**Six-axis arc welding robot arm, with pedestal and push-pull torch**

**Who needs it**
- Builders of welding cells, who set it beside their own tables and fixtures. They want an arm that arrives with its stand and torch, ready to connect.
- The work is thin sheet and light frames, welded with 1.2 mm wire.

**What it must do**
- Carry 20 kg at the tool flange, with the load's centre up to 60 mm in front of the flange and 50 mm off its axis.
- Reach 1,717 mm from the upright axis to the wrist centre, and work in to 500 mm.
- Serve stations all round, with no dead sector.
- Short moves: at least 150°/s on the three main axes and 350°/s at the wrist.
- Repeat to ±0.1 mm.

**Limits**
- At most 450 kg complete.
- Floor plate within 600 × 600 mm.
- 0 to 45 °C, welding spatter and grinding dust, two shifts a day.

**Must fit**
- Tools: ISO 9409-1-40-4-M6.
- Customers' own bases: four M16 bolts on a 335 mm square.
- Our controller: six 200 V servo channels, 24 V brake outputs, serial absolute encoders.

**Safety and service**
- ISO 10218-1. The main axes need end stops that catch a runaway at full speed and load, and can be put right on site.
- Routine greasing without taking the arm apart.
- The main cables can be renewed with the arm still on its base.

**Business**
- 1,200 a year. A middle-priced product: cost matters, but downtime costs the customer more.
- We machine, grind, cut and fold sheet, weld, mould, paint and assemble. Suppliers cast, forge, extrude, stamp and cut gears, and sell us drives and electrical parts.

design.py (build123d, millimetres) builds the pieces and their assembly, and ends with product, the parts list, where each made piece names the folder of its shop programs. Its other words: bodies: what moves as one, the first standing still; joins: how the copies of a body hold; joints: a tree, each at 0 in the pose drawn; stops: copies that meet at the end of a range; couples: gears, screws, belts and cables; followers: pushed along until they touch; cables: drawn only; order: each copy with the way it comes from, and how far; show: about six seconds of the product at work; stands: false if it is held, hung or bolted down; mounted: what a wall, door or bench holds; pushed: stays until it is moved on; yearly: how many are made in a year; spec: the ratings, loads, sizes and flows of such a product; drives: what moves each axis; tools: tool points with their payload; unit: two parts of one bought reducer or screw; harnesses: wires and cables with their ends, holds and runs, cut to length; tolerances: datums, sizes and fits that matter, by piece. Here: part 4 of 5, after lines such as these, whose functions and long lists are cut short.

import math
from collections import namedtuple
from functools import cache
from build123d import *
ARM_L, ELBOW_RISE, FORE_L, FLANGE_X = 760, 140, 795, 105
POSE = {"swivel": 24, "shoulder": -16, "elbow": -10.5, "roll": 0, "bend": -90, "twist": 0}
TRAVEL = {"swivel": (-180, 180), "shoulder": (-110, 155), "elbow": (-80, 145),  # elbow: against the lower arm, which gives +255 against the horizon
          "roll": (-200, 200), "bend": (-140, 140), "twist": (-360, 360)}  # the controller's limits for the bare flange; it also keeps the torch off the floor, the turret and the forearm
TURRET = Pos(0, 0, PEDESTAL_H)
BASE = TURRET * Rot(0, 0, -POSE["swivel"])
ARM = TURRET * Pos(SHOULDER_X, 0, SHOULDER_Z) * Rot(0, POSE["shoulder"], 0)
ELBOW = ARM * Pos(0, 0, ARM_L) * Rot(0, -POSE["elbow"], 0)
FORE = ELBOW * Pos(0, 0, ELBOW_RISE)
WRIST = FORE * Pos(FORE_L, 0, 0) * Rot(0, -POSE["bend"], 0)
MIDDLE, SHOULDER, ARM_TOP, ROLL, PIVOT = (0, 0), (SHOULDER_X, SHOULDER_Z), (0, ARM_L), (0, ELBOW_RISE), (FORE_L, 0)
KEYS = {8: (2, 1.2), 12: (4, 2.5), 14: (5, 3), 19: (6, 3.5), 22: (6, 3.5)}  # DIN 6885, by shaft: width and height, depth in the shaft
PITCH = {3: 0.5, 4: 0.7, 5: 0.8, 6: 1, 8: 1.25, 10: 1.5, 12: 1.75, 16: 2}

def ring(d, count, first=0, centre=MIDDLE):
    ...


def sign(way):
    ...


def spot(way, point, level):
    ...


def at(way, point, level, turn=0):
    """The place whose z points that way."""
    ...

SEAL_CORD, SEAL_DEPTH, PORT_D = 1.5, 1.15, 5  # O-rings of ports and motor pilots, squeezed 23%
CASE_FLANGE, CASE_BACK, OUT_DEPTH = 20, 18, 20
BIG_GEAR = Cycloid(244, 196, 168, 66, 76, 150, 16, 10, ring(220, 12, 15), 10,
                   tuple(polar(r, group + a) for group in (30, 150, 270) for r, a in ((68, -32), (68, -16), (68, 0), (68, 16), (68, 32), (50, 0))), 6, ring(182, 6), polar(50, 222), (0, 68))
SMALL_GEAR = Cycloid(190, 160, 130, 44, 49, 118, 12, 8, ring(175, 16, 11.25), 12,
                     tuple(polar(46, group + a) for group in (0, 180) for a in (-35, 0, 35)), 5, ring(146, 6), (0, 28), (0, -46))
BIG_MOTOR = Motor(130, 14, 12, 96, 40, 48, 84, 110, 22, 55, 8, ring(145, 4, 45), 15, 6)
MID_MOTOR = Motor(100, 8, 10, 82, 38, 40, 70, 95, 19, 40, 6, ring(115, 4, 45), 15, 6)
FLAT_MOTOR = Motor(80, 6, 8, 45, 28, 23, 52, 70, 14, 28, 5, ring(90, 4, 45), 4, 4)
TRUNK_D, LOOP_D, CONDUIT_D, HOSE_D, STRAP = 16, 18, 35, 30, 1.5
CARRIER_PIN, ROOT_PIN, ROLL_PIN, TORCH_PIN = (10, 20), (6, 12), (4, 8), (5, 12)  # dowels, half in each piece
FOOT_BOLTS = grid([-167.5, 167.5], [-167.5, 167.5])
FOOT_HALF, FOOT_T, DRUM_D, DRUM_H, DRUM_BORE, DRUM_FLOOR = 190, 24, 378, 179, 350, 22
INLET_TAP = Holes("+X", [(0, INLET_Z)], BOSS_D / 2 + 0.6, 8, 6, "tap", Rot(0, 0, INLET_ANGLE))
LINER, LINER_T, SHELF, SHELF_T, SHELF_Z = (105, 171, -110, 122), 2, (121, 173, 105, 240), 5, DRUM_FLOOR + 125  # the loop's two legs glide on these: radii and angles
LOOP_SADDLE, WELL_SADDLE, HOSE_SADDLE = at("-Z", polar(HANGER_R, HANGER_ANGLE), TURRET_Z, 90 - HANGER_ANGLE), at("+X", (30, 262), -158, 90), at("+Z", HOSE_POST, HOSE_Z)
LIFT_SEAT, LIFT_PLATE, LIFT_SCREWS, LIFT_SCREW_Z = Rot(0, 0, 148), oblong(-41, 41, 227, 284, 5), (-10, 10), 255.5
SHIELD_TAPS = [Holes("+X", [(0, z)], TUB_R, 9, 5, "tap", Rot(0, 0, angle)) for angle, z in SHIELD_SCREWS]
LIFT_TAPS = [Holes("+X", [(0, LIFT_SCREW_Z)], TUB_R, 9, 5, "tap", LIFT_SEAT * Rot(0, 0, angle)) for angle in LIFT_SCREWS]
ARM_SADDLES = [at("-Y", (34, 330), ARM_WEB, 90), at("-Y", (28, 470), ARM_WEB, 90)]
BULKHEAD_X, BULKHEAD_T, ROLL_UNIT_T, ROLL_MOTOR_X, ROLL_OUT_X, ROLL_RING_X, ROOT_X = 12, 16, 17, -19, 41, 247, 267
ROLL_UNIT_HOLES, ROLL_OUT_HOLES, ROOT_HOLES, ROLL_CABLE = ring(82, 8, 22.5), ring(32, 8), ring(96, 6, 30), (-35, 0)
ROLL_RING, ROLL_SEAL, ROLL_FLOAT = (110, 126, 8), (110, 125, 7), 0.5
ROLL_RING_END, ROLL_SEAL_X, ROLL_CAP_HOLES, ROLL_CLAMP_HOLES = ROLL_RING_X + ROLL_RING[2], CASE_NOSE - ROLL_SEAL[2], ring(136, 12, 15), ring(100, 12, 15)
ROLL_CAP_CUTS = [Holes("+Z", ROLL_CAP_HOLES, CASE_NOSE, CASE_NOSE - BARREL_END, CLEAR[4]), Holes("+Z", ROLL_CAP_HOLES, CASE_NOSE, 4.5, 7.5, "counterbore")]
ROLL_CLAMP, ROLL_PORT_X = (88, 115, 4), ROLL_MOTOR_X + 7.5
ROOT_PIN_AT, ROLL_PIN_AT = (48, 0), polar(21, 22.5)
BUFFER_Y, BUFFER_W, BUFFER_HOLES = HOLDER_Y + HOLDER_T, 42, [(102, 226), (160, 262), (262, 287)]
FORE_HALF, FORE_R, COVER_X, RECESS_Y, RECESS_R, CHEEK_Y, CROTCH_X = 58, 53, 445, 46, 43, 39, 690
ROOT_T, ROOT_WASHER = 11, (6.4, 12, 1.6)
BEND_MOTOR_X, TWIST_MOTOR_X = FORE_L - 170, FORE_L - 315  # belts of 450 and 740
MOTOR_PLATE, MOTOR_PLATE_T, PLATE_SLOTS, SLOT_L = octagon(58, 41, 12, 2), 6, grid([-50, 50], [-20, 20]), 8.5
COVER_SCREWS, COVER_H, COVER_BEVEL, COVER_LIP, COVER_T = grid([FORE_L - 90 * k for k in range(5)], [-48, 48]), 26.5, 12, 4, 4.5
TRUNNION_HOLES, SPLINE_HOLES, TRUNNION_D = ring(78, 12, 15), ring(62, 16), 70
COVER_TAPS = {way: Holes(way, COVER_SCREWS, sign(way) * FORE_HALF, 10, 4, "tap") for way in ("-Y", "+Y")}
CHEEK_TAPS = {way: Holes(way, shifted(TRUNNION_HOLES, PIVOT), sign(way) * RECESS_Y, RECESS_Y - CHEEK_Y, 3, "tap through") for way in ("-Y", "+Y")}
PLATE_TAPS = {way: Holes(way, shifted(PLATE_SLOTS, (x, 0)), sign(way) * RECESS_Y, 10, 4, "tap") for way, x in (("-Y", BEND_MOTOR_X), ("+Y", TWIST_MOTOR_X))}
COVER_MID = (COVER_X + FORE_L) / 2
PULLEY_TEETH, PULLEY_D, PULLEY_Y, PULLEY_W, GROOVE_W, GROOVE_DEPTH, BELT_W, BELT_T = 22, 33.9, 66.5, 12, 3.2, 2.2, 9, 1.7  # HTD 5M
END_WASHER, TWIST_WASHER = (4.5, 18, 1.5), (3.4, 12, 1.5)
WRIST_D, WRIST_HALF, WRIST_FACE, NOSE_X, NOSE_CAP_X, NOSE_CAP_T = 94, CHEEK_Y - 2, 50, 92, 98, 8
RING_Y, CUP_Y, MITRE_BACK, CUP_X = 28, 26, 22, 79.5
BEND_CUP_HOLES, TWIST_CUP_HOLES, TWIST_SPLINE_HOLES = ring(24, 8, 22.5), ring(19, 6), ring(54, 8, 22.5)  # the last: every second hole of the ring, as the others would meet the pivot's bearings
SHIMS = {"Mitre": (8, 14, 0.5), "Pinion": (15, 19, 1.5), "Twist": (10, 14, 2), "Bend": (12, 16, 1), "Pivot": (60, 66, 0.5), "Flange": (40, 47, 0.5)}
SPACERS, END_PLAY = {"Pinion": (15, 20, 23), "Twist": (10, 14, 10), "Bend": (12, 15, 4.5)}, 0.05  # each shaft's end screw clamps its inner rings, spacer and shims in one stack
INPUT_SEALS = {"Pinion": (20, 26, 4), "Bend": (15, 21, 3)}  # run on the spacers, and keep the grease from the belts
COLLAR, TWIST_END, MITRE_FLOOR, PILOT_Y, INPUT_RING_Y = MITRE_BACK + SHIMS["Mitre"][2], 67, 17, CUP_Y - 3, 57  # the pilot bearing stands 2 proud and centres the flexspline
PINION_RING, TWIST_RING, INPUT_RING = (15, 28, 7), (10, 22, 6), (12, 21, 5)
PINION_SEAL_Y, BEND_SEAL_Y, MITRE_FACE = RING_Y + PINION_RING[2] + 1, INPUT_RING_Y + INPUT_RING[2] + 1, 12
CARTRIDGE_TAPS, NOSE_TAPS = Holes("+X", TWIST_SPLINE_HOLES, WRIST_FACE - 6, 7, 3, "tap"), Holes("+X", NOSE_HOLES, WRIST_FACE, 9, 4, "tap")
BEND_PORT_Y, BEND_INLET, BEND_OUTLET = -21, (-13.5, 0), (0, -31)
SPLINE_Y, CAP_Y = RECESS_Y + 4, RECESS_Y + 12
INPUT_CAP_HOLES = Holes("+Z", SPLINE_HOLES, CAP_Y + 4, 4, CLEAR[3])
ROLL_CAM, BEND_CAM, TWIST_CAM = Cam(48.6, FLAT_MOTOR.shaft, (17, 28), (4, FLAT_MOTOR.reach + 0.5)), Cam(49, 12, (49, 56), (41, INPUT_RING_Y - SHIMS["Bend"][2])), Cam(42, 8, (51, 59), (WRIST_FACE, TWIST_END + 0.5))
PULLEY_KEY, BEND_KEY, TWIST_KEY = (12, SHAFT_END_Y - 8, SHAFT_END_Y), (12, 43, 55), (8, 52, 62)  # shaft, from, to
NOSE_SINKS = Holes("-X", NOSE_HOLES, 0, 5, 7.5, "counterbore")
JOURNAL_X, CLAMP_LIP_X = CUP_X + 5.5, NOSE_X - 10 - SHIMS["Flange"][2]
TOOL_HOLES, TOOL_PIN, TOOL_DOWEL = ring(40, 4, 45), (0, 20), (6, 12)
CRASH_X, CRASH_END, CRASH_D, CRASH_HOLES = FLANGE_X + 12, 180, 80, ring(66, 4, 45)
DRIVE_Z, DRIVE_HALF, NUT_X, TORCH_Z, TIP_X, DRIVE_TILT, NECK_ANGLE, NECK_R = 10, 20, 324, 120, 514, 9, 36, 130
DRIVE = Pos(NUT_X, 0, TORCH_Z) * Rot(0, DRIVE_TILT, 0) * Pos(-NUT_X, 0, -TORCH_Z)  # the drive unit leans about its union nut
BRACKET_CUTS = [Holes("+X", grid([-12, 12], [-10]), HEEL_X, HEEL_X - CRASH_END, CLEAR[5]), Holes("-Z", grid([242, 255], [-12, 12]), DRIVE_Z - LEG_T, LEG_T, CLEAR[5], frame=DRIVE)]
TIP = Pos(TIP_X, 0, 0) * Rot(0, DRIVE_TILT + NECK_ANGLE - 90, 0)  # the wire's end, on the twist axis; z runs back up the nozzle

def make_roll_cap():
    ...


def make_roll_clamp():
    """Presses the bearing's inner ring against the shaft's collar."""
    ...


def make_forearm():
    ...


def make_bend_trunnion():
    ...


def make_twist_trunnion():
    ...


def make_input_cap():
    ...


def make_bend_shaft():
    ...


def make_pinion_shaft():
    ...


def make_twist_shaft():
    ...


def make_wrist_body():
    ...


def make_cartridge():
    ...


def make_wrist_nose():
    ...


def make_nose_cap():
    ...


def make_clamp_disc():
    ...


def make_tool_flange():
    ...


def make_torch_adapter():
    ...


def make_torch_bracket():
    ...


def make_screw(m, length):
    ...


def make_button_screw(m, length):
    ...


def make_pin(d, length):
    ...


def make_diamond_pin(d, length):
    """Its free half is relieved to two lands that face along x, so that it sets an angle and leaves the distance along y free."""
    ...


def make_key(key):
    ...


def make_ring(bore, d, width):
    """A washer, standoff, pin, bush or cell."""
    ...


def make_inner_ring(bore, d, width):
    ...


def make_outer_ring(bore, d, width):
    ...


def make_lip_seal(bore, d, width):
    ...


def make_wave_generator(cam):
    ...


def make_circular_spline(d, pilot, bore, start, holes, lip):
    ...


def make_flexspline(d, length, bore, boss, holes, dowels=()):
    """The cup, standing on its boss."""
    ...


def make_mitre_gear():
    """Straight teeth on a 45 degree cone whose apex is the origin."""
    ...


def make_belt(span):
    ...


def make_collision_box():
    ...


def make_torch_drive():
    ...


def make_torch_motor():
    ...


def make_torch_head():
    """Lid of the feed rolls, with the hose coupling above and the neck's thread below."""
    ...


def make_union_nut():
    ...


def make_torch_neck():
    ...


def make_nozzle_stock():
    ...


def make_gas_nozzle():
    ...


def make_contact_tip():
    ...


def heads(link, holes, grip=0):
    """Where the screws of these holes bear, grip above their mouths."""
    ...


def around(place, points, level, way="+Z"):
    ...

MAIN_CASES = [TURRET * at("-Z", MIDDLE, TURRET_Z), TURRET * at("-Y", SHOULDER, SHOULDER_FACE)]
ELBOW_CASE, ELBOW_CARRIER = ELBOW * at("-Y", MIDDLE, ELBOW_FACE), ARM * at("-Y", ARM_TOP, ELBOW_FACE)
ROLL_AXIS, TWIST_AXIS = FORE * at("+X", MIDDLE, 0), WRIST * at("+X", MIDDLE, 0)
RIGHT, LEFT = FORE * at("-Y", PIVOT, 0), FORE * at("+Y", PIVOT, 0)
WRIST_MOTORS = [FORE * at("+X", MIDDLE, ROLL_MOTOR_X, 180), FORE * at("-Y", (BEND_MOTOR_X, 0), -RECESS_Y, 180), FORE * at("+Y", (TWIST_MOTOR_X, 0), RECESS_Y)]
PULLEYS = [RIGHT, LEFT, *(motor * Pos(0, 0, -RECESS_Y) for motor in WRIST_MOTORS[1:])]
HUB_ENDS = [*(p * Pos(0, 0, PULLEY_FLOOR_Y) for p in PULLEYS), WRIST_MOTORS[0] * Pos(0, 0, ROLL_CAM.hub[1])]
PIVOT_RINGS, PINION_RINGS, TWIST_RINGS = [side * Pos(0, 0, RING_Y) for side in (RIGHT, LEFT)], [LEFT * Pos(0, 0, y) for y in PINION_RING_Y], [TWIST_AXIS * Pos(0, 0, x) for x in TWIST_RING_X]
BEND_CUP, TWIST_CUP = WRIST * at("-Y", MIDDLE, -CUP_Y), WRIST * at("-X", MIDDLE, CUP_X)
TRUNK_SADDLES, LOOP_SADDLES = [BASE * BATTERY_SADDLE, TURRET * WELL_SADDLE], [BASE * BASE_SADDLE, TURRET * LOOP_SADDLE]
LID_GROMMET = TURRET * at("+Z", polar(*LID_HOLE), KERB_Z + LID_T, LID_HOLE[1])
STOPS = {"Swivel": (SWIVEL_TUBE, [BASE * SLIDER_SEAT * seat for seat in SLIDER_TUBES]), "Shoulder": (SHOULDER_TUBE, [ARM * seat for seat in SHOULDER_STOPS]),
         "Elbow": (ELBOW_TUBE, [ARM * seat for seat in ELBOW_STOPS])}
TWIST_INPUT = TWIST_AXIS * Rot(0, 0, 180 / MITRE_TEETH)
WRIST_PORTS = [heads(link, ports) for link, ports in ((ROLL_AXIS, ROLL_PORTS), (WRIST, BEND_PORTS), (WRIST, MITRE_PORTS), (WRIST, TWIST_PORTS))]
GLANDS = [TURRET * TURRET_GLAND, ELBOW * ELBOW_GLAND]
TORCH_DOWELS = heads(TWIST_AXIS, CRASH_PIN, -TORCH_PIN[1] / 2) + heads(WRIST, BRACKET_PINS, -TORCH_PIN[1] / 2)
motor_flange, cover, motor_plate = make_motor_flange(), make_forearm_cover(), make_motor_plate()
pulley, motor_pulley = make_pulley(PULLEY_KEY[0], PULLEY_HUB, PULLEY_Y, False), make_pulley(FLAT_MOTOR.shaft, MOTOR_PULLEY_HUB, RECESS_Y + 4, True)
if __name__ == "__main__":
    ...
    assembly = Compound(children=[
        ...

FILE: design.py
        ROLL_AXIS * at("+Z", ROLL_CABLE, ROOT_X - 19.5) * make_ring(8.5, 16, 19.5),  # Cable bush-1
        ROLL_AXIS * Pos(0, 0, ROLL_RING_X) * make_inner_ring(*ROLL_RING),  # Roll bearing inner-1
        ROLL_AXIS * Pos(0, 0, ROLL_RING_X) * make_outer_ring(*ROLL_RING),  # Roll bearing outer-1
        ROLL_AXIS * Pos(0, 0, ROLL_RING_X - ROLL_CLAMP[2]) * make_roll_clamp(),  # Roll clamp-1
        *[p * make_button_screw(4, 12) for p in around(ROLL_AXIS, ROLL_CLAMP_HOLES, ROLL_RING_X - ROLL_CLAMP[2], "-Z")],  # Roll clamp screw
        ROLL_AXIS * make_roll_cap(),  # Roll cap-1
        *[p * make_screw(4, 25) for p in heads(ROLL_AXIS, ROLL_CAP_CUTS[1], -ROLL_CAP_CUTS[1].depth)],  # Roll cap screw
        ROLL_AXIS * Pos(0, 0, ROLL_SEAL_X) * make_lip_seal(*ROLL_SEAL),  # Roll seal-1
        ROLL_AXIS * Pos(*ROLL_PIN_AT, ROLL_OUT_X - ROLL_PIN[1] / 2) * make_pin(*ROLL_PIN),  # Roll pin-1
        ROLL_AXIS * Pos(*ROOT_PIN_AT, ROOT_X - ROOT_PIN[1] / 2) * make_pin(*ROOT_PIN),  # Root pin-1

        FORE * make_forearm(),  # Forearm-1
        *[p * make_ring(*ROOT_WASHER) for p in around(ROLL_AXIS, ROOT_HOLES, ROOT_X + ROOT_T)],  # Root washer
        *[p * make_screw(6, 25) for p in around(ROLL_AXIS, ROOT_HOLES, ROOT_X + ROOT_T + ROOT_WASHER[2])],  # Root screw
        *[FORE * at(way, (COVER_MID, 0), sign(way) * FORE_HALF) * cover for way in COVER_TAPS],  # Forearm cover
        *[p * make_screw(4, 12) for p in heads(FORE, list(COVER_TAPS.values()), COVER_LIP)],  # Cover screw
        *[p * motor_plate for p in WRIST_MOTORS[1:]],  # Motor plate
        *[p * make_screw(5, 14) for motor in WRIST_MOTORS[1:] for p in around(motor, FLAT_MOTOR.holes, -FLAT_MOTOR.plate, "-Z")],  # Wrist motor screw
        *[p * make_screw(4, 12) for p in heads(FORE, list(PLATE_TAPS.values()), MOTOR_PLATE_T)],  # Plate screw
        *[p * pulley for p in PULLEYS[:2]],  # Pulley
        *[p * motor_pulley for p in PULLEYS[2:]],  # Motor pulley
        *[p * make_key(PULLEY_KEY) for p in PULLEYS[:2]],  # Pulley key
        RIGHT * make_key(BEND_KEY),  # Bend key-1
        TWIST_INPUT * make_key(TWIST_KEY),  # Twist key-1
        *[p * make_ring(*END_WASHER) for p in HUB_ENDS],  # Hub washer
        *[p * Pos(0, 0, END_WASHER[2]) * make_button_screw(4, 10) for p in HUB_ENDS],  # Hub screw
        TWIST_INPUT * Pos(0, 0, TWIST_CAM.hub[1]) * make_ring(*TWIST_WASHER),  # Twist washer-1
        TWIST_INPUT * Pos(0, 0, TWIST_CAM.hub[1] + TWIST_WASHER[2]) * make_screw(3, 8),  # Twist hub screw-1
        RIGHT * Pos(0, 0, PULLEY_Y + 1.5) * make_belt(FORE_L - BEND_MOTOR_X),  # Bend belt-1
        LEFT * Pos(0, 0, PULLEY_Y + 1.5) * make_belt(FORE_L - TWIST_MOTOR_X),  # Twist belt-1
        RIGHT * make_bend_trunnion(),  # Bend trunnion-1
        LEFT * make_twist_trunnion(),  # Twist trunnion-1
        *[p * make_screw(3, 10) for p in heads(FORE, list(CHEEK_TAPS.values()), 4)],  # Trunnion screw
        *[p * make_inner_ring(60, 78, 10) for p in PIVOT_RINGS],  # Pivot bearing inner
        *[p * make_outer_ring(60, 78, 10) for p in PIVOT_RINGS],  # Pivot bearing outer
        *[p * Pos(0, 0, 10) * make_ring(*SHIMS["Pivot"]) for p in PIVOT_RINGS],  # Pivot shim
        RIGHT * make_circular_spline(70, 54, 51.2, SPLINE_Y, SPLINE_HOLES, 0.8),  # Bend circular spline-1
        BEND_CUP * make_flexspline(51, CAP_Y - CUP_Y - 0.5, 16, 32, BEND_CUP_HOLES, ring(2 * BEND_INLET[0], 2)),  # Bend flexspline-1
        RIGHT * make_wave_generator(BEND_CAM),  # Bend wave generator-1
        *[p * make_screw(5, 12) for p in around(BEND_CUP, BEND_CUP_HOLES, 3)],  # Bend cup screw
        RIGHT * make_input_cap(),  # Input cap-1
        *[p * make_screw(3, 16) for p in heads(RIGHT, INPUT_CAP_HOLES)],  # Input cap screw
        RIGHT * make_bend_shaft(),  # Bend shaft-1
        RIGHT * Pos(0, 0, BEND_CAM.hub[1]) * make_ring(*SHIMS["Bend"]),  # Bend shim-1
        RIGHT * Pos(0, 0, INPUT_RING_Y + INPUT_RING[2]) * make_ring(*SPACERS["Bend"]),  # Bend spacer-1
        RIGHT * Pos(0, 0, BEND_SEAL_Y) * make_lip_seal(*INPUT_SEALS["Bend"]),  # Bend seal-1
        RIGHT * Pos(0, 0, INPUT_RING_Y) * make_inner_ring(*INPUT_RING),  # Input bearing inner-1
        RIGHT * Pos(0, 0, INPUT_RING_Y) * make_outer_ring(*INPUT_RING),  # Input bearing outer-1
        RIGHT * Pos(0, 0, PILOT_Y) * make_inner_ring(8, 16, 5),  # Pilot bearing inner-1
        RIGHT * Pos(0, 0, PILOT_Y) * make_outer_ring(8, 16, 5),  # Pilot bearing outer-1
        LEFT * make_pinion_shaft(),  # Pinion shaft-1
        *[p * make_inner_ring(*PINION_RING) for p in PINION_RINGS],  # Pinion bearing inner
        *[p * make_outer_ring(*PINION_RING) for p in PINION_RINGS],  # Pinion bearing outer
        *[p * make_mitre_gear() for p in (LEFT, TWIST_INPUT)],  # Mitre gear
        *[p * Pos(0, 0, MITRE_BACK) * make_ring(*SHIMS["Mitre"]) for p in (LEFT, TWIST_INPUT)],  # Mitre shim
        *[p * at("-Z", MIDDLE, MITRE_FACE) * make_ring(*TWIST_WASHER) for p in (LEFT, TWIST_INPUT)],  # Mitre washer
        *[p * at("-Z", MIDDLE, MITRE_FACE - TWIST_WASHER[2]) * make_screw(3, 8) for p in (LEFT, TWIST_INPUT)],  # Mitre screw
        LEFT * Pos(0, 0, PINION_SEAL_Y) * make_lip_seal(*INPUT_SEALS["Pinion"]),  # Pinion seal-1
        PINION_RINGS[0] * Pos(0, 0, PINION_RING[2]) * make_ring(*SPACERS["Pinion"]),  # Pinion spacer-1
        PINION_RINGS[1] * Pos(0, 0, -SHIMS["Pinion"][2]) * make_ring(*SHIMS["Pinion"]),  # Pinion shim-1
        TWIST_RINGS[0] * Pos(0, 0, TWIST_RING[2]) * make_ring(*SPACERS["Twist"]),  # Twist spacer-1
        *[TWIST_RINGS[1] * Pos(0, 0, z) * make_ring(*SHIMS["Twist"]) for z in (-SHIMS["Twist"][2], TWIST_RING[2])],  # Twist shim

        WRIST * make_wrist_body(),  # Wrist body-1
        TWIST_AXIS * make_cartridge(),  # Cartridge-1
        TWIST_INPUT * make_twist_shaft(),  # Twist shaft-1
        *[p * make_inner_ring(*TWIST_RING) for p in TWIST_RINGS],  # Twist bearing inner
        *[p * make_outer_ring(*TWIST_RING) for p in TWIST_RINGS],  # Twist bearing outer
        TWIST_AXIS * make_circular_spline(60, 48, 44.2, WRIST_FACE, ring(54, 16), 0),  # Twist circular spline-1
        TWIST_CUP * make_flexspline(44, CUP_X - WRIST_FACE - 0.5, 10, 27.2, TWIST_CUP_HOLES),  # Twist flexspline-1
        TWIST_INPUT * make_wave_generator(TWIST_CAM),  # Twist wave generator-1
        *[p * make_screw(3, 20) for p in heads(WRIST, CARTRIDGE_TAPS, 14)],  # Cartridge screw
        *[p * make_screw(5, 16) for p in around(TWIST_CUP, TWIST_CUP_HOLES, 3)],  # Twist cup screw
        TWIST_AXIS * make_clamp_disc(),  # Clamp disc-1
        TWIST_AXIS * Pos(0, 0, CLAMP_LIP_X) * make_ring(*SHIMS["Flange"]),  # Flange shim-1
        TWIST_AXIS * Pos(0, 0, NOSE_X - 10) * make_inner_ring(40, 65, 10),  # Flange bearing inner-1
        TWIST_AXIS * Pos(0, 0, NOSE_X - 10) * make_outer_ring(40, 65, 10),  # Flange bearing outer-1
        WRIST * make_wrist_nose(),  # Wrist nose-1
        WRIST * Pos(NOSE_CAP_X, 0, 0) * Rot(0, 0, 180) * make_nose_cap(),  # Nose cap-1
        TWIST_AXIS * Pos(0, 0, NOSE_CAP_X - 5.5) * make_lip_seal(50, 58, 4),  # Flange seal-1
        *[p * make_screw(4, 50) for p in heads(WRIST, NOSE_TAPS, NOSE_CAP_X - NOSE_SINKS.depth - WRIST_FACE)],  # Nose screw
        TWIST_AXIS * make_tool_flange(),  # Tool flange-1

        TWIST_AXIS * at("+Z", TOOL_PIN, FLANGE_X - TOOL_DOWEL[1] / 2) * make_pin(*TOOL_DOWEL),  # Tool pin-1
        TWIST_AXIS * make_torch_adapter(),  # Torch adapter-1
        *[p * make_screw(6, 12) for p in around(TWIST_AXIS, TOOL_HOLES, CRASH_X - 6.5)],  # Adapter screw
        WRIST * make_collision_box(),  # Collision box-1
        *[p * make_screw(5, 16) for p in around(TWIST_AXIS, CRASH_HOLES, CRASH_X + 6)],  # Collision box screw
        WRIST * make_torch_bracket(),  # Torch bracket-1
        *[p * make_screw(5, 35) for p in heads(WRIST, BRACKET_CUTS[0])],  # Bracket screw
        *[p * make_screw(5, 20) for p in heads(WRIST, BRACKET_CUTS[1])],  # Torch screw
        *[p * make_pin(*TORCH_PIN) for p in TORCH_DOWELS[1::2]],  # Torch pin
        *[p * Rot(0, 0, angle) * make_diamond_pin(*TORCH_PIN) for p, angle in zip(TORCH_DOWELS[::2], (0, 90, 0))],  # Torch diamond pin
        WRIST * DRIVE * make_torch_drive(),  # Torch drive-1
        WRIST * DRIVE * make_torch_motor(),  # Torch motor-1
        WRIST * DRIVE * make_torch_head(),  # Torch head-1
        WRIST * DRIVE * make_torch_neck(),  # Torch neck-1
        WRIST * DRIVE * at("+X", (0, TORCH_Z), 0) * make_union_nut(),  # Union nut-1
        WRIST * TIP * make_nozzle_stock(),  # Nozzle stock-1
        WRIST * TIP * make_contact_tip(),  # Contact tip-1
        WRIST * TIP * make_gas_nozzle(),  # Gas nozzle-1
    ])


# ================================================================ product
def one(*names):
    return [f"{name}-1" for name in names]


def many(name, count, lot=1):
    """The copies of a piece in its first, second, ... lot of that count."""
    return [f"{name}-{count * (lot - 1) + k + 1}" for k in range(count)]


def point(link, *xyz):
    return [round(v, 3) for v in (link * Pos(*xyz)).position]


def heading(link, *xyz):
    return [round(v, 6) for v in ((link * Pos(*xyz)).position - link.position).normalized()]


def toward(link, way):
    return heading(link, *spot(way, MIDDLE, sign(way)))


def put(copies, link, way, travel=60):
    return {"put": [copies] if isinstance(copies, str) else copies, "from": toward(link, way), "travel": travel}


def put_past(copies, link, way, points, lift, aside):
    """Each comes in toward the middle of its circle, and then down into its hole."""
    return [{"put": [copy], "path": [[lift * v for v in toward(link, way)], [aside * v for v in heading(link, *spot(way, p, 0))]]} for copy, p in zip(copies, points)]


def group(name, first, *steps):
    return {"group": name, "steps": [{"put": first}, *steps]}


def made(material, finish, *names):
    return {name: {"folder": name.lower().replace(" ", "_"), "material": material, "finish": finish} for name in names}


def bought(what, finish, material, grams, threads=()):
    return {"bought": what, "finish": finish, "material": material, "grams": grams, **({"threads": list(threads)} if threads else {})}


def thread(m, way, points, start, end, male=False, pitch=None):
    return [{"male": male, "d": m, "pitch": pitch or PITCH[m], "from": list(spot(way, p, start)), "to": list(spot(way, p, end))} for p in points]


def reducer_pieces(name, what, gear, case, bearing, carrier, pinion):
    return {f"{name} reducer case": bought(what, BLUE, "steel", case, thread(gear.back_m, "Z", gear.back_holes, -CASE_BACK, 14 - CASE_BACK)),
            f"{name} reducer bearing": bought(what, "steel", "steel", bearing),
            f"{name} reducer carrier": bought(what, "steel", "steel", carrier, thread(gear.out_m, "Z", gear.out_holes, gear.face, gear.face - OUT_DEPTH)),
            f"{name} input gear": bought(what, "steel", "steel", pinion)}


def motor_pieces(name, what, motor, stator, rotor, brake, encoder):
    what += ", with shaft seal, 24 V spring brake and 17-bit absolute encoder"
    tapped = thread(motor.end_m, "Z", [MIDDLE], motor.reach, motor.reach - 14)
    return {f"{name} motor stator": bought(what, "black paint", "steel", stator), f"{name} motor rotor": bought(what, "steel", "steel", rotor, tapped),
            f"{name} motor brake": bought(what, "black paint", "steel", brake), f"{name} motor encoder": bought(what, "black plastic", "PBT-GF30", encoder)}


def bearing_pieces(name, what, grams=0):
    return {f"{name} bearing {side}": bought(what, "steel", "bearing steel 100Cr6", round(share * grams)) if grams else {"bought": what}
            for side, share in (("inner", 0.3), ("outer", 0.7))}


def casing(name, k=1):
    return [f"{name} motor {part}-{k}" for part in ("stator", "brake", "encoder")]


def servo(name, k=1):
    return [*casing(name, k), f"{name} motor rotor-{k}"]


def bearing(name, k=1):
    return [f"{name} bearing inner-{k}", f"{name} bearing outer-{k}"]


def drive_parts(name, k):
    """Reducer case, motor flange and their seals and screws, of one of the three main axes."""
    flange, screws = (f"Motor flange-{k}", "Motor flange screw") if name == "Main" else ("Elbow motor flange-1", "Elbow flange screw")
    behind = [*many(screws, 6, k), f"{name} motor O-ring-{k}", f"Grease plug-{k if name == 'Main' else 3}"]
    return [f"{name} reducer case-{k}", *many(f"{name} reducer bearing", 2, k)], [f"{name} O-ring-{k}"], [flange], behind, many(f"{name} motor screw", 4, k)


def drive_body(name, k=1):
    return [copy for lot in drive_parts(name, k) for copy in lot] + casing(name, k)


def drive_steps(axis, name, k, place, gear_screw):
    case, seal, flange, flange_screws, motor_screws = drive_parts(name, k)
    return group(f"{axis} drive", [*case, f"{name} reducer carrier-{k}"], put(seal, place, "-Z"), put(flange, place, "-Z"), put(flange_screws, place, "-Z"),
                 group(f"{axis} motor", servo(name, k), put(f"{name} input gear-{k}", place, "+Z"), put(f"Input gear screw-{gear_screw}", place, "+Z")),
                 put(f"@{axis} motor", place, "-Z", 90), put(motor_screws, place, "-Z", 200))


def belt_motor_steps(axis, k, side):
    return [group(f"{axis} motor", servo("Wrist", k + 1), put(f"Motor plate-{k}", side, "+Z"), put(many("Wrist motor screw", 4, k), side, "-Z", 100), *hub_steps(f"Motor pulley-{k}", k + 2, side)),
            put(f"@{axis} motor", side, "+Z", 130), put(many("Plate screw", 4, k), side, "+Z"), {"put": [f"{axis.title()} belt-1"], "in_place": "wound"}]  # hooked on slack, then tensioned


def hub_steps(copy, k, place):
    return [put(part, place, "+Z") for part in (copy, f"Hub washer-{k}", f"Hub screw-{k}")]


def stop(axis, k):
    """A crush tube and its screw."""
    return [f"{axis} crush tube-{k}", f"Tube screw-{2 * list(STOPS).index(axis) + k}"]


def stop_steps(axis, *numbers):
    return [put(copy, STOPS[axis][1][k - 1], "+Z", 50) for k in numbers for copy in stop(axis, k)]


def mitre_steps(k, place):
    return [put(f"Mitre {part}-{k}", place, "-Z") for part in MITRE_PARTS]


def port_steps(k):
    """The nipple and the plug of one of the wrist's gear cases."""
    return [put(copy, place, "+Z", 30) for copy, place in zip((f"Wrist nipple-{k}" if k else "Roll grease pipe-1", f"Grease plug-{4 + k}"), WRIST_PORTS[k])]


def saddle_steps(copy, lot, seat):
    return put(copy, seat, "+Z", 45), put(many("Saddle screw", 2, lot), seat, "+Z", 30)

def axis_joint(name, on, moves, link, way):
    return {"name": name, "type": "hinge", "on": on, "moves": moves, "at": point(link, 0, 0, 0), "axis": toward(link, way), "range": [end - POSE[name] for end in TRAVEL[name]]}


def spinner(name, on, link, way="+Z"):
    return {"name": name, "type": "hinge", "on": on, "moves": name, "at": point(link, 0, 0, 0), "axis": toward(link, way)}


INLETS, MITRE_PARTS = ("Base", "Encoder"), ("shim", "gear", "washer", "screw")
BLUE, CREAM = "#17409e paint", "#ddd9c8 paint"
# Class 12.9. Their thread locker, and the liquid gasket on the faces of the wrist's gear cases and of the covers, are not listed
SCREWS = {"M3x8": ["Board", "Twist hub", "Mitre"], "M3x10": ["Trunnion"], "M3x16": ["Input cap"], "M3x20": ["Cartridge"],
          "M4x8": ["Hood", "Forearm bond"], "M4x10": ["Socket"], "M4x12": ["Cover", "Plate"], "M4x25": ["Roll cap"], "M4x50": ["Nose"],
          "M5x8": ["Saddle", "Turret cover", "Hatch", "Base earth", "Bond", "Lid", "Lifting plate"], "M5x10": ["Panel", "Battery"], "M5x12": ["Gland", "Tube", "Hanger", "Bend cup"], "M5x14": ["Wrist motor"],
          "M5x16": ["Earth", "Twist cup", "Elbow cap", "Collision box"], "M5x20": ["Roll motor", "Torch"], "M5x25": ["Elbow flange"], "M5x35": ["Roll gear", "Bracket"],
          "M6x8": ["Gauge", "Clip"], "M6x12": ["Guard", "Adapter"], "M6x16": ["Input gear", "Roll shaft", "Deck", "Buffer", "Stop cover"], "M6x20": ["Elbow motor"], "M6x25": ["Root"], "M6x30": ["Motor flange"],
          "M8x22": ["Main motor"], "M8x35": ["Elbow case"], "M10x35": ["Main case", "Main carrier"], "M10x40": ["Shoulder carrier"], "M12x35": ["Elbow carrier"]}
PAINTED_OVER = ["Main case", "Main carrier", "Shoulder carrier", "Roll cap", "Hood", "Tube", "Elbow case", "Elbow carrier", "Turret cover", "Guard", "Hatch", "Elbow cap", "Gland", "Root", "Cover", "Nose"]
ROLL_GEAR, BEND_GEAR, TWIST_GEAR = "strain wave reducer unit CSG-20-80-2UH", "strain wave reducer set CSG-20-80-2A", "strain wave reducer set CSG-17-50-2A"
POWER_INSERT = "four-module frame with two leading PE contacts, one EE crimp module 8 x 16 A 400 V, three DD crimp modules 12 x 10 A 250 V, coding A"
TORCH_DRIVE, TORCH_NECK = "push-pull torch drive for CMT welding, 360 A", f"water-cooled torch neck, {NECK_ANGLE} degrees, 500 A"
PIECES = {
    **made("mild steel S235", CREAM, "Floor plate", "Column", "Pedestal top"),
    **made("ductile iron", BLUE, "Base", "Turret"),
    **made("aluminium A356", BLUE, "Lower arm", "Elbow housing", "Elbow cap", "Forearm", "Forearm cover", "Wrist body"),  # the foundry delivers the four links in temper T6
    **made("steel DC01", BLUE, "Connector panel", "Turret cover", "Slot lid", "Cable guard", "Elbow hatch"),
    **made("steel DC01", CREAM, "Lifting plate"),
    **made("wear steel 450 HB", BLUE, "Hub plate"), **made("steel C45", BLUE, "Roll cap"), **made("alloy steel 42CrMo4", "blackened steel", "Stop slider"),
    **made("aluminium 6061-T4", BLUE, *(f"{axis} crush tube" for axis in STOPS)), **made("mild steel S235", "blackened steel", "Stop cover"),
    **made("mild steel S235", "black paint", "Buffer deck", "Deck beam", "Beam pad", "Buffer holder"),
    **made("mild steel S235", "zinc steel", "Motor plate", "Roll clamp", "Loop hanger"),
    **made("aluminium 6061-T6", "aluminium", "Motor flange", "Elbow motor flange", "Roll motor flange", "Input cap", "Cartridge", "Torch adapter", "Torch bracket"),
    **made("aluminium 6061-T6", BLUE, "Wrist nose", "Nose cap"),
    **made("steel C45", "blackened steel", "Roll shaft", "Bend trunnion", "Twist trunnion", "Bend shaft", "Pinion shaft", "Twist shaft", "Tool flange", "Clamp disc"),
    **made("acetal (POM)", "white plastic", "Cable sleeve", "Loop liner", "Loop shelf"),
    **made("FR4", "green", "Encoder board"),
    **{f"{name} screw": {"bought": f"ISO4762 {size}", **({"finish": BLUE} if name in PAINTED_OVER else {})} for size, names in SCREWS.items() for name in names},
    "Foot bolt": {"bought": "ISO4017 M16x45"}, "Foot washer": {"bought": "ISO7089 M16"}, "Battery nut": {"bought": "ISO4032 M5"}, "Earth nut": {"bought": "ISO4032 M5"},
    **{f"{name} screw": {"bought": f"ISO7380 {size}"} for name, size in (("Hub", "M4x10"), ("Roll clamp", "M4x12"), ("Liner", "M5x8"), ("Shelf", "M5x12"))},
    **{f"{name} pin": {"bought": "ISO2338 {}x{}".format(*size)} for name, size in (("Root", ROOT_PIN), ("Roll", ROLL_PIN), ("Tool", TOOL_DOWEL), ("Torch", TORCH_PIN))},
    **{f"{name} pin": bought("hardened and ground diamond locating pin {} x {}, shank s6, lands g6".format(*size), "steel", "steel", grams)
       for name, size, grams in (("Carrier", CARRIER_PIN, 9.5), ("Torch diamond", TORCH_PIN, 1.4))},
    **{f"{name} key": bought(f"parallel key DIN 6885 A {KEYS[d][0]} x {KEYS[d][0]} x {end - start:g}", "steel", "steel", grams)
       for name, (d, start, end), grams in (("Pulley", PULLEY_KEY, 0.9), ("Bend", BEND_KEY, 1.4), ("Twist", TWIST_KEY, 0.3))},
    **{f"{name} washer": bought("hardened shaft end washer {} x {} x {}".format(*size), "blackened steel", "steel", grams) for name, size, grams in (("Hub", END_WASHER, 2.8), ("Twist", TWIST_WASHER, 1.2), ("Mitre", TWIST_WASHER, 1.2))},
    "Earth washer": bought("serrated lock washer DIN 6798 A 5.3", "zinc steel", "steel", 0.3),  # bites into the panel's bare spot
    "Shelf post": bought("hexagon spacer M5 x 125, male and female", "zinc steel", "steel", 53,
                         thread(5, "Z", [MIDDLE], 0, -6, True) + thread(5, "Z", [MIDDLE], SHELF_Z - DRUM_FLOOR, SHELF_Z - DRUM_FLOOR - 10)),
    "Pulley": bought("toothed pulley HTD 22-5M-09, bored 12 with keyway and recess", "blackened steel", "steel", 58),
    "Motor pulley": bought("flanged toothed pulley HTD 22-5M-09, bored 14 with keyway and recess", "blackened steel", "steel", 107),
    "Root washer": {"bought": "ISO7089 M6", "finish": BLUE}, "Elbow washer": {"bought": "ISO7089 M12", "finish": BLUE}, "Socket nut": {"bought": "CLINCH M4"}, "Hood nut": {"bought": "CLINCH M4"},
    "Standoff": {"bought": "STANDOFF M3x8"},
    "Main O-ring": {"bought": f"ORING {BIG_GEAR.rear + 8}x2"}, "Elbow O-ring": {"bought": f"ORING {SMALL_GEAR.rear + 8}x2"},
    **{f"{name} O-ring": {"bought": f"ORING {bore}x{SEAL_CORD}"} for name, bore in (("Port", 6), ("Main motor", BIG_MOTOR.pilot), ("Elbow motor", MID_MOTOR.pilot))},
    "Grease plug": {"bought": "ISO4026 M6x6"},
    "Grease pipe": bought("grease nipple on an extension pipe M6 x 90", "zinc steel", "steel", 40, thread(6, "Z", [MIDDLE], 0, -6, True)),
    **{f"{name} shim": bought("ground shim ring {} x {} x {}".format(*size), "steel", "steel", grams) for (name, size), grams in zip(SHIMS.items(), (0.4, 1.3, 1.2, 0.7, 2.3, 1.9))},
    **{f"{name} spacer": bought("hardened and ground spacer ring {} x {} x {}".format(*size), "steel", "bearing steel 100Cr6", grams) for (name, size), grams in zip(SPACERS.items(), (25, 6, 2.2))},
    **{f"{name} seal": bought("shaft seal {} x {} x {}".format(*size), "black rubber", "rubber NBR", grams) for (name, size), grams in zip(INPUT_SEALS.items(), (1.8, 1.3))},
    "Eye bolt": bought("eye bolt DIN 580 M12", BLUE, "steel", 180, thread(12, "Z", [MIDDLE], 0, -20, True)),
    "Grease nipple": bought("grease nipple DIN 71412 A M6", "zinc steel", "steel", 4, thread(6, "Z", [MIDDLE], 0, -6, True)),
    "Roll grease pipe": bought("grease nipple on an extension pipe M6 x 18", "zinc steel", "steel", 11, thread(6, "Z", [MIDDLE], 0, -6, True)),
    "Wrist nipple": bought("flush grease nipple DIN 3405 A M6", "zinc steel", "steel", 2, thread(6, "Z", [MIDDLE], 0, -6, True)),
    **reducer_pieces("Main", "cycloidal reducer RV-110E, 111:1 on the swivel and 161:1 on the shoulder", BIG_GEAR, 6500, 500, 9900, 170),  # two units that differ only in their spur gears
    **reducer_pieces("Elbow", "cycloidal reducer RV-40E, 153:1", SMALL_GEAR, 4200, 270, 4500, 140),
    **motor_pieces("Main", "AC servo motor 200 V 1300 W, 8.3 N m at 1500 rpm, briefly to 5000 rpm", BIG_MOTOR, 4900, 2200, 1600, 300),
    **motor_pieces("Elbow", "AC servo motor 200 V 900 W, 3.4 N m, to 5000 rpm", MID_MOTOR, 3000, 1200, 1100, 200),
    **motor_pieces("Wrist", "flat AC servo motor 200 V 200 W, 0.64 N m, to 6000 rpm", FLAT_MOTOR, 900, 400, 450, 50),
    "Roll gear housing": bought(ROLL_GEAR, "steel", "steel", 600),
    **{f"{name} wave generator": bought(what, "steel", "steel", grams) for name, what, grams in (("Roll", ROLL_GEAR, 110), ("Bend", BEND_GEAR, 115), ("Twist", TWIST_GEAR, 55))},
    "Roll flexspline": bought(ROLL_GEAR, "steel", "steel", 270, thread(6, "Z", ROLL_OUT_HOLES, ROLL_OUT_X, ROLL_OUT_X - 10)),
    **{f"Bend {part}": bought(BEND_GEAR, "steel", "steel", grams) for part, grams in (("circular spline", 115), ("flexspline", 50))},
    **{f"Twist {part}": bought(TWIST_GEAR, "steel", "steel", grams) for part, grams in (("circular spline", 65), ("flexspline", 30))},
    **bearing_pieces("Roll", "crossed roller bearing CRBS 1108 with one-piece rings, 110 x 126 x 8", 150), **bearing_pieces("Pivot", "sealed ball bearing 6812-2RS, 60 x 78 x 10", 104),
    **bearing_pieces("Flange", "crossed roller bearing RB4010, 40 x 65 x 10", 160), **bearing_pieces("Input", "BEARING 6801"), **bearing_pieces("Pilot", "BEARING 688"),  # both in their sealed 2RS form
    **bearing_pieces("Pinion", "sealed ball bearing 6902-2RS C3, 15 x 28 x 7", 16), **bearing_pieces("Twist", "sealed ball bearing 6900-2RS C3, 10 x 22 x 6", 10),
    "Roll seal": bought("shaft seal 110 x 125 x 7", "black rubber", "rubber NBR", 18), "Flange seal": bought("shaft seal 50 x 58 x 4", "black rubber", "rubber NBR", 5),
    "Mitre gear": bought("hardened and ground mitre gear, module 1.5, 20 teeth", "steel", "case-hardening steel 16MnCr5", 36),  # cut to order, with a short hub and a D bore
    "Bend belt": bought("toothed belt HTD 450-5M-9", "black rubber", "rubber CR", 16), "Twist belt": bought("toothed belt HTD 740-5M-9", "black rubber", "rubber CR", 26),
    "Base socket": bought(f"heavy-duty bulkhead socket 16 B, male contacts, {POWER_INSERT}", "light grey paint", "aluminium", 220),
    "Base plug": bought(f"heavy-duty high hood plug 16 B with side entry, female contacts, {POWER_INSERT}", "light grey paint", "aluminium", 340),
    "Encoder socket": bought("heavy-duty bulkhead socket 10 B, signal insert with 18 gold contacts, 50 V, coding B", "light grey paint", "aluminium", 150),
    "Encoder plug": bought("heavy-duty hood plug 10 B with side entry, signal insert with 18 gold contacts, 50 V, coding B", "light grey paint", "aluminium", 220),
    "Battery": bought("sleeved lithium battery pack ER14505 3.6 V 2400 mAh, not rechargeable, with leads", "white plastic", "PVC", 20),
    **{f"{name} saddle": bought(f"rubber-lined two-hole saddle clamp {d} mm", "zinc steel", "steel", grams) for name, d, grams in (("Trunk", TRUNK_D, 13), ("Loop", LOOP_D, 16), ("Conduit", CONDUIT_D, 22), ("Hose", HOSE_D, 20))},
    "Foam pad": bought("self-adhesive foam tape 12 x 1.5, 56 long", "black rubber", "foam", 1),
    "Conduit gland": bought("hinged split conduit gland NW 26, with flange", "#17409e plastic", "PA6", 20),
    "Lid grommet": bought("slit slide-in cable grommet 17 x 24 x 2", "black rubber", "rubber CR", 5),
    "Grommet": bought("slit cable grommet 8 x 34 x 8", "black rubber", "rubber CR", 15), "Cable bush": bought("slit cable bush 8.5 x 16 x 19.5", "black rubber", "rubber NBR", 3),
    "Wire buffer": bought("wire buffer for CMT welding", "#c4281c plastic", "PA6", 900, thread(6, "Y", BUFFER_HOLES, BUFFER_Y, BUFFER_Y + 14)),
    "Collision box": bought("insulating torch collision box", "black paint", "aluminium", 750, thread(5, "X", BRACKET_CUTS[0].points, CRASH_END, CRASH_END - 10)),
    "Torch drive": bought(TORCH_DRIVE, "aluminium", "aluminium", 700, thread(5, "Z", BRACKET_CUTS[1].points, DRIVE_Z, DRIVE_Z + 12)),
    "Torch motor": bought(TORCH_DRIVE, "black paint", "steel", 500),
    "Torch head": bought(TORCH_DRIVE, "black plastic", "PA6-GF30", 500, thread(36, "X", [(0, TORCH_Z)], 310, 328, True, 1.5)),
    "Union nut": bought(TORCH_NECK, "black plastic", "brass", 60, thread(36, "Z", [MIDDLE], 316, 331, False, 1.5)),
    "Torch neck": bought(TORCH_NECK, "dark grey paint", "copper", 330),
    "Nozzle stock": bought(TORCH_NECK, "brass", "brass", 80, thread(6, "Z", [MIDDLE], 36, 46) + thread(20, "Z", [MIDDLE], 78, 66, True, 1)),
    "Contact tip": bought("contact tip M6 for 1.2 mm wire", "copper", "copper", 12, thread(6, "Z", [MIDDLE], 36, 44, True)),
    "Gas nozzle": bought("conical gas nozzle 25 x 72", "chrome", "copper", 90, thread(20, "Z", [MIDDLE], 78, 64, False, 1)),
}
BODIES = {
    "base": one("Base"),
    "stop slider": ["Stop slider-1", *stop("Swivel", 1), *stop("Swivel", 2)],
    "turret": [*one("Turret", "Lifting plate", "Turret cover", "Hose saddle", "Conduit gland", "Slot lid", "Lid grommet", "Bond screw", "Loop hanger"), *many("Hanger screw", 2),
               *many("Lid screw", 2), *many("Turret cover screw", 5), *many("Lifting plate screw", 2), *many("Eye bolt", 2), *many("Gauge screw", 2), *many("Gland screw", 2),
               "Trunk saddle-2", "Loop saddle-2", *many("Saddle screw", 8)[2:], *drive_body("Main", 1), *drive_body("Main", 2), *many("Main case screw", 24)],
    "lower arm": [*one("Lower arm", "Cable guard", "Hub plate", "Clip screw", "Elbow reducer carrier"), "Main reducer carrier-2", *many("Shoulder carrier screw", 18), *many("Elbow carrier screw", 6),
                  "Bond screw-2", *many("Carrier pin", 3)[1:], *stop("Shoulder", 1), *stop("Shoulder", 2), *stop("Elbow", 1), *stop("Elbow", 2),
                  *many("Guard screw", 4), *many("Grease nipple", 2), *many("Port O-ring", 3)[1:], *many("Elbow washer", 6), *many("Conduit saddle", 2), *many("Saddle screw", 4, 3)],
    "elbow housing": [*one("Elbow housing", "Elbow cap", "Elbow hatch", "Grommet", "Buffer deck", "Deck beam", "Beam pad", "Buffer holder", "Wire buffer", "Roll gear housing", "Roll motor flange",
                           "Roll bearing outer", "Roll seal", "Roll cap", "Roll grease pipe"), *many("Roll cap screw", 12), "Grease plug-4", "Bond screw-3", "Clip screw-2",
                      "Conduit gland-2", *many("Gland screw", 2, 2), *drive_body("Elbow"), *many("Elbow case screw", 16), *casing("Wrist", 1),
                      *many("Elbow cap screw", 4), *many("Hatch screw", 5), *many("Deck screw", 4), *many("Buffer screw", 3), *many("Roll gear screw", 8), *many("Roll motor screw", 4)],
    "forearm": [*one("Forearm", "Roll flexspline", "Roll shaft", "Cable sleeve", "Cable bush", "Roll bearing inner", "Bend belt", "Twist belt", "Bend trunnion", "Twist trunnion",
                     "Bend circular spline", "Input cap", "Input bearing outer"), *casing("Wrist", 2), *casing("Wrist", 3), *many("Roll shaft screw", 8), *many("Root screw", 6),
                *one("Roll clamp", "Roll pin", "Root pin", "Forearm bond screw", "Bend seal", "Pinion seal"), *many("Roll clamp screw", 12), *many("Root washer", 6), *many("Pivot shim", 2),
                *many("Forearm cover", 2), *many("Cover screw", 20), *many("Motor plate", 2), *many("Wrist motor screw", 8), *many("Plate screw", 8), *many("Trunnion screw", 24),
                *many("Input cap screw", 16), *many("Pivot bearing inner", 2), *many("Pinion bearing outer", 2)],
    "wrist": [*one("Wrist body", "Bend flexspline", "Pilot bearing outer", "Cartridge", "Twist circular spline", "Flange bearing outer", "Wrist nose", "Nose cap", "Flange seal"),
              *many("Wrist nipple", 3), *many("Grease plug", 7)[4:],
              *many("Pivot bearing outer", 2), *many("Twist bearing outer", 2), *many("Bend cup screw", 8), *many("Cartridge screw", 8), *many("Nose screw", 4)],
    "flange": [*one("Tool flange", "Twist flexspline", "Clamp disc", "Flange shim", "Flange bearing inner", "Tool pin", "Torch adapter", "Collision box", "Torch bracket", "Torch drive", "Torch motor",
                    "Torch head", "Torch neck", "Union nut", "Nozzle stock", "Contact tip", "Gas nozzle"),
               *many("Twist cup screw", 6), *many("Adapter screw", 4), *many("Collision box screw", 4), *many("Bracket screw", 2), *many("Torch screw", 4), *many("Torch pin", 2), *many("Torch diamond pin", 3)],
    "swivel rotor": one("Main motor rotor", "Main input gear", "Input gear screw"),
    "shoulder rotor": ["Main motor rotor-2", "Main input gear-2", "Input gear screw-2"],
    "elbow rotor": ["Elbow motor rotor-1", "Elbow input gear-1", "Input gear screw-3"],
    "roll rotor": [*one("Wrist motor rotor", "Roll wave generator"), "Hub washer-5", "Hub screw-5"],
    "bend input": one("Bend shaft", "Bend wave generator", "Input bearing inner", "Pilot bearing inner", "Pulley", "Pulley key", "Bend key", "Bend shim", "Bend spacer", "Hub washer", "Hub screw"),
    "bend rotor": ["Wrist motor rotor-2", "Motor pulley-1", "Hub washer-3", "Hub screw-3"],
    "twist input": [*one("Twist shaft", "Twist wave generator", "Twist spacer", "Twist key", "Twist washer", "Twist hub screw"), *(f"Mitre {part}-2" for part in MITRE_PARTS),
                    *many("Twist shim", 2), *many("Twist bearing inner", 2)],
    "twist pinion": [*one("Pinion shaft", "Pinion spacer", "Pinion shim"), *(f"Mitre {part}-1" for part in MITRE_PARTS), *many("Pinion bearing inner", 2),
                     "Pulley-2", "Pulley key-2", "Hub washer-2", "Hub screw-2"],
    "twist rotor": ["Wrist motor rotor-3", "Motor pulley-2", "Hub washer-4", "Hub screw-4"],
}
# Dowels (m6 in H7), clinch parts, seals and bush are drawn at their nominal sizes
PRESSED = {"Connector panel": [*many("Standoff", 4), *many("Socket nut", 8), *many("Hood nut", 2)], "Tool flange": one("Tool pin", "Flange bearing inner"), "Nose cap": one("Flange seal"),
           "Base": one("Carrier pin"), "Lower arm": many("Carrier pin", 3)[1:], "Torch adapter": one("Torch diamond pin"), "Torch bracket": many("Torch pin", 2) + many("Torch diamond pin", 3)[1:],
           "Roll cap": one("Roll seal"), "Roll shaft": one("Roll bearing inner", "Cable bush", "Roll pin", "Root pin"),
           "Wrist body": [*many("Pivot bearing outer", 2), "Pilot bearing outer-1"],
           "Twist trunnion": ["Pinion bearing outer-2", "Pinion seal-1"], "Input cap": one("Input bearing outer", "Bend seal"), "Cartridge": ["Twist bearing outer-2"],
           "Bend shaft": one("Bend key", "Pulley key"), "Pinion shaft": ["Pulley key-2", "Pinion bearing inner-1"], "Twist shaft": one("Twist key", "Twist bearing inner")}
JOINS = [*(["Column-1", plate, "weld"] for plate in one("Floor plate", "Pedestal top")),  # MAG fillets all round
         *(["Deck beam-1", plate, "weld"] for plate in one("Buffer deck", "Buffer holder", "Beam pad")), ["Trunk saddle-1", "Battery-1", "clamp"], ["Foam pad-1", "Connector panel-1", "glue"],
         *([f"{name} plug-1", f"{name} socket-1", "snap"] for name in INLETS),  # two sprung levers are swung over the hood's pins
         *([copy, f"{seat}-1", "press"] for seat, copies in PRESSED.items() for copy in copies)]
ORDER = [
    {"put": one("Floor plate")}, put("Column-1", BASE, "+Z"), put("Pedestal top-1", BASE, "+Z"),
    group("swivel", one("Base"), put("Loop liner-1", BASE, "+Z", 170), put(many("Liner screw", 5), BASE, "+Z"), *saddle_steps("Loop saddle-1", 1, LOOP_SADDLES[0]), put("Base earth screw-1", BASE, "+Z"),
          put("Grease pipe-1", BASE * INLET_TAP.frame, "+X", 110), put(one("Port O-ring", "Carrier pin"), BASE, "+Z"),
          put(many("Shelf post", 4), BASE, "+Z", 170), put("Loop shelf-1", BASE, "+Z"), put(many("Shelf screw", 4), BASE, "+Z"),
          group("stop slider", one("Stop slider"), *stop_steps("Swivel", 1, 2)), put("@stop slider", BASE, "+Z"), put("Stop cover-1", BASE, "+Z"), put(many("Stop cover screw", 4), BASE, "+Z"),
          group("turret", one("Turret"), drive_steps("swivel", "Main", 1, MAIN_CASES[0], 1), put("@swivel drive", TURRET, "-Z", 260),
                put(many("Main case screw", 12), TURRET, "-Z", 80), put(many("Eye bolt", 2), TURRET, "+Z"),
                put("Lifting plate-1", LIFT_SEAT, "+X"), *(put(copy, hole.frame, "+X", 30) for copy, hole in zip(many("Lifting plate screw", 2), LIFT_TAPS)),
                *saddle_steps("Hose saddle-1", 4, TURRET * HOSE_SADDLE)),
          put("@turret", TURRET, "+Z", 100), put(many("Main carrier screw", 18), TURRET, "-Z", 130),
          group("loop hanger", one("Loop hanger"), *saddle_steps("Loop saddle-2", 2, LOOP_SADDLES[1])),
          *({"put": copies, "path": [[0, 0, 90], [-6, -14, 0], [0, 0, 140]]} for copies in (["@loop hanger"], many("Hanger screw", 2))),
          group("slot lid", one("Slot lid"), put("Lid grommet-1", LID_GROMMET, "+X")), {"put": ["@slot lid"], "path": [[0, 0, 10], [18, -28, 0], [0, 0, 200]]},
          put(many("Lid screw", 2), TURRET, "+Z"), *saddle_steps("Trunk saddle-2", 3, TRUNK_SADDLES[1]), put("Bond screw-1", TURRET, "+Z")),
    put("@swivel", BASE, "+Z"), *put_past(many("Foot washer", 4), BASE, "+Z", FOOT_BOLTS, 60, 80), *put_past(many("Foot bolt", 4), BASE, "+Z", FOOT_BOLTS, 60, 80),
    drive_steps("shoulder", "Main", 2, MAIN_CASES[1], 2), put("@shoulder drive", TURRET, "-Y", 300), put(many("Main case screw", 12, 2), TURRET, "-Y", 80),
    group("lower arm", one("Lower arm"), put(many("Port O-ring", 3)[1:] + many("Carrier pin", 3)[1:], ARM, "+Y"), *stop_steps("Shoulder", 1, 2), *stop_steps("Elbow", 1, 2), put(["Bond screw-2", "Clip screw-1"], ARM, "-Y")),
    put("@lower arm", ARM, "-Y", 80), put("Hub plate-1", ARM, "-Y", 100), put(many("Shoulder carrier screw", 18), ARM, "-Y", 100),
    group("elbow", one("Elbow housing"), drive_steps("elbow", "Elbow", 1, ELBOW_CASE, 3), put("@elbow drive", ELBOW, "-Y", 240), put(many("Elbow case screw", 16), ELBOW, "-Y"),
          put(one("Roll gear housing", "Roll flexspline"), ELBOW, "-X", 130), put("Roll motor flange-1", ELBOW, "-X", 90), put(many("Roll gear screw", 8), ELBOW, "-X", 110),
          group("roll motor", servo("Wrist", 1), *hub_steps("Roll wave generator-1", 5, ROLL_AXIS)),
          put("@roll motor", ELBOW, "-X", 100), put(many("Roll motor screw", 4), ELBOW, "-X", 110), *port_steps(0),
          group("roll shaft", one("Roll shaft"), *(put(copies, ELBOW, "-X", 230) for copies in (bearing("Roll"), "Roll clamp-1", many("Roll clamp screw", 12), "Cable sleeve-1", "Roll pin-1")),
                put(one("Cable bush", "Root pin"), ELBOW, "+X")),
          put("@roll shaft", ELBOW, "+X", 240), put(many("Roll shaft screw", 8), ELBOW, "+X", 250),
          group("roll cap", one("Roll cap"), put("Roll seal-1", ELBOW, "+X")), put("@roll cap", ELBOW, "+X"), put(many("Roll cap screw", 12), ELBOW, "+X"), put("Bond screw-3", ELBOW, "+Y")),
    put("@elbow", ELBOW, "+Y", 40), put(many("Elbow washer", 6), ARM, "-Y"), put(many("Elbow carrier screw", 6), ARM, "-Y", 90),
    put("Forearm-1", FORE, "+X"), *put_past(many("Root washer", 6), FORE, "+X", ROOT_HOLES, 20, 80), *put_past(many("Root screw", 6), FORE, "+X", ROOT_HOLES, 35, 80),
    put("Forearm bond screw-1", FORE, "-Y"),
    group("wrist", one("Wrist body"), put(bearing("Pilot"), RIGHT, "+Z"), put(bearing("Pivot", 1), RIGHT, "+Z"), put(bearing("Pivot", 2), LEFT, "+Z"),
          group("cartridge", one("Cartridge"), put(bearing("Twist", 2), WRIST, "+X"),
                group("twist shaft", one("Twist shaft"), *(put(copies, WRIST, "+X") for copies in (bearing("Twist", 1), "Twist spacer-1", "Twist shim-1")), *mitre_steps(2, TWIST_AXIS)),
                put("@twist shaft", WRIST, "-X"), put("Twist shim-2", WRIST, "+X"), put("Twist key-1", TWIST_INPUT, "+X"),
                *(put(copy, WRIST, "+X") for copy in one("Twist wave generator", "Twist washer", "Twist hub screw"))),
          put("@cartridge", WRIST, "+X"), put("Twist circular spline-1", WRIST, "+X"), put(many("Cartridge screw", 8), WRIST, "+X"), put("Wrist nose-1", WRIST, "+X"),
          group("flange", one("Tool flange"), put(bearing("Flange"), WRIST, "-X"), *(put(copy, WRIST, "-X") for copy in one("Flange shim", "Clamp disc", "Twist flexspline")),
                put(many("Twist cup screw", 6), WRIST, "-X")),
          put("@flange", WRIST, "+X"), group("nose cap", one("Nose cap"), put("Flange seal-1", WRIST, "-X")), put("@nose cap", WRIST, "+X"), put(many("Nose screw", 4), WRIST, "+X"),
          *port_steps(1), *port_steps(2), *port_steps(3)),
    put("@wrist", WRIST, "+X", 110), group("bend trunnion", one("Bend trunnion"), put("Pivot shim-1", RIGHT, "-Z")), put("@bend trunnion", RIGHT, "+Z"), put(many("Trunnion screw", 12), RIGHT, "+Z"),
    put("Bend flexspline-1", RIGHT, "+Z"), put(many("Bend cup screw", 8), RIGHT, "+Z"), put("Bend circular spline-1", RIGHT, "+Z"),
    group("bend input", one("Input cap"), put(bearing("Input"), RIGHT, "-Z"), put("Bend seal-1", RIGHT, "+Z"),
          group("bend shaft", one("Bend shaft"), put("Bend key-1", RIGHT, "+X"), put("Bend wave generator-1", RIGHT, "+Z"), put("Bend shim-1", RIGHT, "+Z")),
          put("@bend shaft", RIGHT, "-Z"), put("Bend spacer-1", RIGHT, "+Z"), put("Pulley key-1", RIGHT, "+Z"), *hub_steps("Pulley-1", 1, RIGHT)),
    put("@bend input", RIGHT, "+Z"), put(many("Input cap screw", 16), RIGHT, "+Z"),
    group("twist pinion", one("Twist trunnion"), put("Pinion seal-1", LEFT, "-Z"), put(bearing("Pinion", 2), LEFT, "+Z"),
          group("pinion shaft", one("Pinion shaft"), *(put(copies, LEFT, "+Z") for copies in (bearing("Pinion", 1), "Pinion spacer-1", "Pinion shim-1")), *mitre_steps(1, LEFT)),
          put("@pinion shaft", LEFT, "-Z"), put("Pulley key-2", LEFT, "+Z"), *hub_steps("Pulley-2", 2, LEFT), put("Pivot shim-2", LEFT, "-Z")),
    put("@twist pinion", LEFT, "+Z"), put(many("Trunnion screw", 12, 2), LEFT, "+Z"),
    *belt_motor_steps("bend", 1, RIGHT), *belt_motor_steps("twist", 2, LEFT),
    *(step for k in (1, 2) for step in (*saddle_steps(f"Conduit saddle-{k}", 4 + k, ARM * ARM_SADDLES[k - 1]),
                                        put(f"Conduit gland-{k}", TURRET, "-Y"), put(many("Gland screw", 2, k), GLANDS[k - 1], "+Z"))),
    put("Grommet-1", ELBOW, "+Y"),
    group("panel", one("Connector panel"), put(many("Hood nut", 2), BASE, "-Z", 20), put(many("Hood screw", 2), BASE, "+Z"),
          put(many("Standoff", 4), BASE, "-X"), put(many("Socket nut", 8), BASE, "+X"), put(one("Base socket", "Encoder socket"), BASE, "-X"), put(many("Socket screw", 8), BASE, "-X"),
          put("Encoder board-1", BASE, "+X", 80), put(many("Board screw", 4), BASE, "+X", 80),
          put("Foam pad-1", BASE, "+X", 80), put("Battery-1", BASE, "+X", 80), put("Trunk saddle-1", BASE, "+X", 80), put(many("Battery screw", 2), BASE, "-X"), put(many("Battery nut", 2), BASE, "+X", 80),
          put("Earth screw-1", BASE, "-X"), *(put(nut, BASE, "+X", 80) for nut in ("Earth washer-1", *many("Earth nut", 2)))),
    put("@panel", BASE, "-X", 80), put(many("Panel screw", 4), BASE, "-X"), put(one("Base plug", "Encoder plug"), BASE, "-X"),
    put("Turret cover-1", TURRET, "-Y"), *(put(copy, hole.frame, "+X", 30) for copy, hole in zip(many("Turret cover screw", 5), SHIELD_TAPS)),
    put("Cable guard-1", ARM, "-Y"), put(many("Guard screw", 4), ARM, "-Y"), put(many("Gauge screw", 2), TURRET, "+Z"), put(many("Grease nipple", 2), ARM, "-Y"),
    put("Elbow hatch-1", ELBOW, "-Y", 10), put(many("Hatch screw", 5), ELBOW, "-Y"), put("Elbow cap-1", ELBOW, "-X"), put(many("Elbow cap screw", 4), ELBOW, "-X"), put("Clip screw-2", ELBOW, "-Y"),
    *(step for k, side in ((1, RIGHT), (2, LEFT)) for step in (put(f"Forearm cover-{k}", side, "+Z"), put(many("Cover screw", 10, k), side, "+Z"))),
    group("buffer", one("Buffer deck"), put("Deck beam-1", ELBOW, "+Z"), put("Buffer holder-1", ELBOW, "+Y"), put("Beam pad-1", ELBOW, "+Z"),
          put("Wire buffer-1", ELBOW, "+Y"), put(many("Buffer screw", 3), ELBOW, "-Y")),
    put("@buffer", ELBOW, "+Z"), put(many("Deck screw", 4), ELBOW, "+Z"),
    put("Tool pin-1", WRIST, "+X"), put("Torch adapter-1", WRIST, "+X"), put([*many("Adapter screw", 4), "Torch diamond pin-1"], WRIST, "+X"), put("Collision box-1", WRIST, "+X"),
    put(many("Collision box screw", 4), WRIST, "+X", 80),
    group("bracket", one("Torch bracket"), put(["Torch pin-1", "Torch diamond pin-2"], WRIST, "-X"), put(["Torch pin-2", "Torch diamond pin-3"], WRIST * DRIVE, "+Z")),
    put("@bracket", WRIST, "+X"), put(many("Bracket screw", 2), WRIST, "+X"),
